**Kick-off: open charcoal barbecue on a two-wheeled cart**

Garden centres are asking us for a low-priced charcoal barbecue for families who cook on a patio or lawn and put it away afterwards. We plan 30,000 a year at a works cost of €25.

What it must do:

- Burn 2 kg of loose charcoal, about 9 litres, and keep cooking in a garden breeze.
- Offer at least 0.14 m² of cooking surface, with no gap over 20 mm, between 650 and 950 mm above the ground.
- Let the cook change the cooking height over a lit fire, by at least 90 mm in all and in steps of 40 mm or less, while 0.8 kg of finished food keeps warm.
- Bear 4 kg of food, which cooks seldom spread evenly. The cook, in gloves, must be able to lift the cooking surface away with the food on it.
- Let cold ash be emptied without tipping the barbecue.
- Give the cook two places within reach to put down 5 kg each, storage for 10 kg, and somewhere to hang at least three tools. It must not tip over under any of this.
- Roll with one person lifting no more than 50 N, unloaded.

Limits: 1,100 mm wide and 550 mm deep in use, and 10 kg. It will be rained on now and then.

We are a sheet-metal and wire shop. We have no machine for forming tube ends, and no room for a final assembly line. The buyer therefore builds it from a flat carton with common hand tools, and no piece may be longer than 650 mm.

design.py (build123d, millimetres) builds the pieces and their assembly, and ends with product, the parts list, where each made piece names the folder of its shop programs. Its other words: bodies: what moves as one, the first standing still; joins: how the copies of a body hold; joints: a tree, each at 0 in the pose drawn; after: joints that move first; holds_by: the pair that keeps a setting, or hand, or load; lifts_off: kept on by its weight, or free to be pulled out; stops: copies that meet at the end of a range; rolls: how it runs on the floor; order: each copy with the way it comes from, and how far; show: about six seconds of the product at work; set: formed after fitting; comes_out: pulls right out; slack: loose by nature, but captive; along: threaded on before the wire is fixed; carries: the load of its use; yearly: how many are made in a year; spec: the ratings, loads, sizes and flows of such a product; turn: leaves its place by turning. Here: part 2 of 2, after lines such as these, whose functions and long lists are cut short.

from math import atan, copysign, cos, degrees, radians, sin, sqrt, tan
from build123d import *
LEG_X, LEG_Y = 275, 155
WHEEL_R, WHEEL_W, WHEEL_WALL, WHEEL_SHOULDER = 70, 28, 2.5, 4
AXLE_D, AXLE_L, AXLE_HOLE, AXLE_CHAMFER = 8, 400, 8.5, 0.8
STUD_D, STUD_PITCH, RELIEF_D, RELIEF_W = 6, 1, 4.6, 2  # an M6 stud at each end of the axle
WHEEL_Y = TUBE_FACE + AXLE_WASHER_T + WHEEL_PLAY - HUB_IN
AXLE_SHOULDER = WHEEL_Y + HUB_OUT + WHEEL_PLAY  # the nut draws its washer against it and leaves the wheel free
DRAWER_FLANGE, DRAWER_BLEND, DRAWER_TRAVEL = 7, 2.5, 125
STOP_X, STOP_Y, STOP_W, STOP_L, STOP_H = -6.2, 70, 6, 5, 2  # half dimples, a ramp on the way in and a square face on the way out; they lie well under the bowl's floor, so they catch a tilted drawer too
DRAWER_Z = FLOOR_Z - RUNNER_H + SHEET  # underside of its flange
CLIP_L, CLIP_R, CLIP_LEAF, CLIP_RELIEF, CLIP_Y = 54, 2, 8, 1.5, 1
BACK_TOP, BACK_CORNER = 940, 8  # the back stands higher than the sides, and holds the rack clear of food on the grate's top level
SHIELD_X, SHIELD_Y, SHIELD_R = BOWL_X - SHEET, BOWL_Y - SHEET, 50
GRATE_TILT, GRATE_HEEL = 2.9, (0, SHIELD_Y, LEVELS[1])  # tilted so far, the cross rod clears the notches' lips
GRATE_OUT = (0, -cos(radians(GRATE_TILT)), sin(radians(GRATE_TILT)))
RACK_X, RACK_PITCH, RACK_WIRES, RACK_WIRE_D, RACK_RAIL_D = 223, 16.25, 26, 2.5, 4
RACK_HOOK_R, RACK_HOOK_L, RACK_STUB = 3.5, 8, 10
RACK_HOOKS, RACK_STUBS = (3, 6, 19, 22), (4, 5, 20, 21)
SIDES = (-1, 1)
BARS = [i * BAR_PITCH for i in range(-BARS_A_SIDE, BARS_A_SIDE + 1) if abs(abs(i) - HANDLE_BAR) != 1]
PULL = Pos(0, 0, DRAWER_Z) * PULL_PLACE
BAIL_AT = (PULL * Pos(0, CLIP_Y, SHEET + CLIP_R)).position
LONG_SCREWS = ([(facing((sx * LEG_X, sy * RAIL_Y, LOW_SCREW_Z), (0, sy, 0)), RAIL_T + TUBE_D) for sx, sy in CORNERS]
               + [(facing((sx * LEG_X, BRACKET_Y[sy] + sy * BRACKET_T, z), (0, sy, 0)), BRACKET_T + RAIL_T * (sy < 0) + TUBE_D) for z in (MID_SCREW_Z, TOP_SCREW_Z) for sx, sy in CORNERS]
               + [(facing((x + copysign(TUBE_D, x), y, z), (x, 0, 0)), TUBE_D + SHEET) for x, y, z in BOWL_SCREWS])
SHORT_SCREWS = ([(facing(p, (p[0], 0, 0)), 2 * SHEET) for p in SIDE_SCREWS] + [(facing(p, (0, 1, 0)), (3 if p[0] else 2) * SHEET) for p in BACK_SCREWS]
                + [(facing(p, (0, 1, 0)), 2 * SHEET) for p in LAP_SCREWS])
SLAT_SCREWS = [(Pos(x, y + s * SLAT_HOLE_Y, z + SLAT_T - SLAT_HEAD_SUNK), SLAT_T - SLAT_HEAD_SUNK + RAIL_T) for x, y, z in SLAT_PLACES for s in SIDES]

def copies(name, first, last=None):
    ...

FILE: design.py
def made(material, finish, *names):
    return {n: {"folder": n.lower().replace(" ", "_"), "material": material, "finish": finish} for n in names}


def flange_nut(name, d, pitch, high, grams):
    return {"bought": name, "material": "steel, class 8", "finish": "zinc steel", "grams": grams,
            "threads": [{"male": False, "d": d, "pitch": pitch, "from": [0, 0, 0], "to": [0, 0, high]}]}


def put(names, way, travel=40):
    return {"put": names, "from": list(way), "travel": travel}

def bolt(screw, first, nut, nut_first, places, picks):
    """Steps for the picked screws, those that come from one side together, then their nuts."""
    steps, way = [], lambda i: tuple(round(v, 3) + 0 for v in places[i][0].z_axis.direction)
    for w in dict.fromkeys(map(way, picks)):
        same = [i for i in picks if way(i) == w]
        steps += [put([f"{screw}-{first + i}" for i in same], w), put([f"{nut}-{nut_first + i}" for i in same], [-v for v in w], 12)]
    return steps


frame_bolts = lambda *picks: bolt("Frame screw", 1, "Nut M5", 1, LONG_SCREWS, picks)


def slat_bolts(first, last):
    """The nuts go in under the flanges from the middle of the cart."""
    nuts = copies("Nut M4", first, last)
    return [put(copies("Slat screw", first, last), (0, 0, 1)), *[{"put": nuts[i::2], "path": [[0, 0, -10], [0, -30 * s, 0]]} for i, s in enumerate(SIDES)]]


ABOVE, BELOW, FRONT, BACK, LEFT, RIGHT = (0, 0, 1), (0, 0, -1), (0, -1, 0), (0, 1, 0), (-1, 0, 0), (1, 0, 0)
GRATE_BARS = copies("Grate bar", 1, len(BARS)) + copies("Grate handle", 1, 2)
RACK_BARS = copies("Rack wire", 1, RACK_WIRES - len(RACK_HOOKS + RACK_STUBS)) + copies("Rack long wire", 1, 4) + copies("Rack hook", 1, 4)
PULL_NUTS = copies("Nut M4", len(SLAT_SCREWS) + 1, len(SLAT_SCREWS) + 2)

product = {
    "name": "Charcoal barbecue cart",
    "yearly": 30000,
    "pieces": {
        **made("mild steel S235", "black paint", "Long leg", "Short leg", "Hoop", "Spigot"),
        "Axle": {"folder": "axle", "material": "free-cutting steel 11SMnPb30", "finish": "blackened steel",
                 "threads": [{"male": True, "d": STUD_D, "pitch": STUD_PITCH, "from": [0, 0, s * AXLE_L / 2], "to": [0, 0, s * (AXLE_SHOULDER + RELIEF_W)]} for s in SIDES]},
        **made("steel DC01", "black paint", "Lower rail", "Tool rail", "Bracket A", "Bracket B", "Ash drawer"),
        **made("steel DC01", "black enamel", "Bowl", "Runner", "Ember tray"),
        **made("stainless steel 430", "stainless steel", "Charcoal plate"),
        **made("steel DC01", "#9a1010 paint", "Windshield back", "Windshield left", "Windshield right"),
        **made("steel DC01", "chrome", "Pull plate"),
        **made("structural steel S355", "chrome", "Bail", "Grate frame", "Cross rod", "Grate bar", "Grate handle",
               "Rack frame", "Rack rail", "Rack wire", "Rack long wire", "Rack hook"),
        **made("pine", "pine", "Slat", "Grip slat"),
        **made("PP", "black plastic", "Wheel"),
        "Wheel ring": {"folder": "wheel_ring", "material": "PP", "finish": "white plastic", "set": True},
        "Leg cap": {"bought": "rubber ferrule for 20 mm round tube", "material": "rubber EPDM", "finish": "black rubber", "grams": 4},
        "Frame screw": {"bought": "ISO7045 M5x30", "finish": "zinc flake steel"},
        "Windshield screw": {"bought": "ISO7045 M5x10", "finish": "zinc flake steel"},
        "Pull screw": {"bought": "ISO7045 M4x8", "finish": "zinc flake steel"},
        "Slat screw": {"bought": "ISO10642 M4x16", "finish": "zinc steel"},
        "Nut M5": flange_nut("flange nut M5, smooth, class 8, zinc plated, DIN 6923", 5, 0.8, 5, 2.1),
        "Nut M4": flange_nut("serrated flange nut M4, class 8, zinc plated", 4, 0.7, 4.6, 1.3),
        "Axle washer": {"bought": "NYLON M8"},
        "Hub washer": {"bought": "ISO7089 M6"},
        "Axle nut": {"bought": "ISO7040 M6"},
    },
    "bodies": {
        "cart": ["Bowl-1"],
        "grate": ["Grate frame-1", "Cross rod-1", *GRATE_BARS],
        "rack": ["Rack frame-1", "Rack rail-1", *RACK_BARS],
        "drawer": ["Ash drawer-1", "Pull plate-1", *copies("Pull screw", 1, 2), *PULL_NUTS],
        "bail": ["Bail-1"],
        "front wheel": ["Wheel-1", "Wheel ring-1"],
        "rear wheel": ["Wheel-2", "Wheel ring-2"],
    },
    "joins": [
        # Spigots and runners are spot welded, and the wirework is resistance welded where it crosses
        *[[spigot, f"Hoop-{i // 2 + 1}", "weld"] for i, spigot in enumerate(copies("Spigot", 1, 4))],
        *[[runner, on, "weld"] for runner in copies("Runner", 1, 2) for on in ("Bowl-1", "Ember tray-1")],
        ["Cross rod-1", "Grate frame-1", "weld"],
        *[[bar, on, "weld"] for bar in GRATE_BARS for on in ("Grate frame-1", "Cross rod-1")],
        ["Rack rail-1", "Rack frame-1", "weld"],
        *[[bar, on, "weld"] for bar in RACK_BARS for on in ("Rack frame-1", "Rack rail-1")],
        ["Charcoal plate-1", "Bowl-1", "rests"],
        *[[f"Wheel ring-{i}", f"Wheel-{i}", "stake"] for i in (1, 2)],
        *[[f"Leg cap-{i + 1}", leg, "press"] for i, leg in enumerate(copies("Long leg", 1, 2) + copies("Short leg", 1, 2))],
    ],
    "joints": [
        # The rack only hangs by its hooks: it can shift sideways, and is lifted 7 mm to come off
        {"name": "rack", "type": "slide", "on": "cart", "moves": "rack", "at": [0, SHIELD_Y, BACK_TOP], "axis": [1, 0, 0], "range": [-4, 4], "lifts_off": True},
        # Drawn out, the grate is hung again at any of the four LEVELS; the joint is that of one level
        {"name": "grate", "type": "turn-slide", "on": "cart", "moves": "grate", "at": GRATE_HEEL, "axis": GRATE_OUT, "about": [-1, 0, 0],
         "range": {"turn": [0, GRATE_TILT], "slide": [0, 200]}, "after": {"grate.turn": GRATE_TILT}, "comes_out": True, "holds_by": "hand"},
        # At its front stops the drawer still hangs in the runners; to be emptied, it is lifted over them with a hand beneath
        {"name": "drawer", "type": "slide", "on": "cart", "moves": "drawer", "at": [0, 0, DRAWER_Z], "axis": FRONT, "range": [0, DRAWER_TRAVEL], "comes_out": True},
        {"name": "bail", "type": "hinge", "on": "drawer", "moves": "bail", "at": list(BAIL_AT), "axis": [-1, 0, 0], "slack": True},
        *[{"name": name, "type": "hinge", "on": "cart", "moves": name, "at": [-LEG_X, s * WHEEL_Y, WHEEL_R], "axis": BACK} for name, s in zip(("front wheel", "rear wheel"), SIDES)],
    ],
    "stops": [*[{"joint": "drawer", "at": at, "between": ["Ash drawer-1", "Runner-1"]} for at in (0, DRAWER_TRAVEL)],
              {"joint": "grate.turn", "at": 0, "between": ["Cross rod-1", "Windshield left-1"]}],
    "rolls": {"along": [1, 0, 0], "wheels": [["front wheel", "Wheel-1"], ["rear wheel", "Wheel-2"]]},
    # The maker welds and then coats the hoops, bowl, grate and rack, stakes the rings and fits the pull; they stand here among the buyer's steps
    "order": [
        {"put": copies("Long leg", 1, 2) + copies("Short leg", 1, 2)},
        put(copies("Leg cap", 1, 4), BELOW), put(["Lower rail-1"], FRONT), put(["Lower rail-2"], BACK), *frame_bolts(0, 1, 2, 3),
        put(copies("Slat", 1, 7), ABOVE), *slat_bolts(1, 14),
        put(["Axle-1"], FRONT, AXLE_L),
        *[step for i, way in ((1, FRONT), (2, BACK)) for step in (
            {"group": f"wheel {i}", "steps": [{"put": [f"Wheel-{i}"]}, put([f"Wheel ring-{i}"], way)]},
            put([f"Axle washer-{i}"], way), put([f"@wheel {i}"], way), put([f"Hub washer-{i}"], way), put([f"Axle nut-{i}"], way))],
        # The hoops are bolted to the bowl on the bench; the whole then plugs into the legs and stands on their ends
        {"group": "fire unit", "steps": [
            {"put": ["Bowl-1"]},
            {"group": "runners", "steps": [{"put": ["Ember tray-1"]}, put(copies("Runner", 1, 2), ABOVE)]}, put(["@runners"], BELOW),
            put(["Windshield back-1"], ABOVE), put(["Windshield left-1", "Windshield right-1"], ABOVE, 180),
            *bolt("Windshield screw", 1, "Nut M5", len(LONG_SCREWS) + 1, SHORT_SCREWS, range(len(SHORT_SCREWS))),
            *[step for i, way in ((1, LEFT), (2, RIGHT)) for step in (
                {"group": f"hoop {i}", "steps": [{"put": [f"Hoop-{i}"]}, put(copies("Spigot", 2 * i - 1, 2 * i), BELOW, 60)]}, put([f"@hoop {i}"], way))],
            *frame_bolts(12, 13, 14, 15)]},
        put(["@fire unit"], ABOVE, 80), put(["Tool rail-1"], FRONT),
        put(["Bracket A-2", "Bracket B-1"], FRONT), put(["Bracket A-1", "Bracket B-2"], BACK), *frame_bolts(*range(4, 12)),
        put(copies("Slat", 8, 12) + ["Grip slat-1"], ABOVE), *slat_bolts(15, 26),
        put(["Charcoal plate-1"], ABOVE, 260),
        {"group": "drawer", "steps": [
            {"group": "pull", "steps": [{"put": ["Pull plate-1"]}, {"put": ["Bail-1"], "path": [list((PULL * Pos(0, CLIP_LEAF + CLIP_R, 0)).position - PULL.position), list(PULL.z_axis.direction * 30)]}]},
            {"put": ["Ash drawer-1"]}, put(["@pull"], FRONT), put(copies("Pull screw", 1, 2), PULL.z_axis.direction),
            {"put": PULL_NUTS, "path": [list(PULL.z_axis.direction * -12), [0, 0, 40]]}]},
        {"put": ["@drawer"], "path": [[0, 5 - DRAWER_TRAVEL, 0], [0, 0, STOP_H + 0.5], [0, -160, 0]]},
        {"group": "rack", "steps": [{"put": ["Rack frame-1"]}, put(RACK_BARS, BACK, 100), put(["Rack rail-1"], FRONT)]},
        {"put": ["@rack"], "path": [[0, 0, RACK_HOOK_L - 1.5], [0, -20, 0], [0, 0, 80]]},
        {"group": "grate", "steps": [{"put": ["Grate frame-1"]}, put(["Cross rod-1"], ABOVE), put(GRATE_BARS, ABOVE)]},
        {"put": ["@grate"], "turn": {"at": GRATE_HEEL, "axis": [-1, 0, 0], "angle": GRATE_TILT}, "from": GRATE_OUT, "travel": 380},
    ],
    "show": [
        {"move": {"grate.turn": GRATE_TILT}, "seconds": 0.5}, {"move": {"grate.slide": 110}, "seconds": 0.9},
        {"move": {"grate.slide": 0}, "seconds": 0.9}, {"move": {"grate.turn": 0}, "seconds": 0.4},
        {"move": {"bail": 70}, "seconds": 0.3}, {"move": {"drawer": DRAWER_TRAVEL}, "seconds": 1}, {"move": {"drawer": 0}, "seconds": 0.8}, {"move": {"bail": 0}, "seconds": 0.3},
        {"move": {"roll": 200}, "seconds": 1.2},
    ],
    "carries": [
        {"on": copies("Slat", 1, 7), "newtons": 100},
        {"on": copies("Slat", 8, 10), "newtons": 50},
        {"on": ["Slat-11", "Slat-12", "Grip slat-1"], "newtons": 50},
        {"on": GRATE_BARS, "newtons": 40},
        {"on": RACK_BARS, "newtons": 8},
        {"on": ["Charcoal plate-1"], "newtons": 20},
        {"on": ["Tool rail-1"], "newtons": 20},
    ],
    # The bare wire handles get too hot for the hand: the grate is moved with gloves
    "spec": {"size": [995, 462, 945], "grams": 9560, "use": "outdoor", "hot": {"Charcoal plate-1": 500}},
}
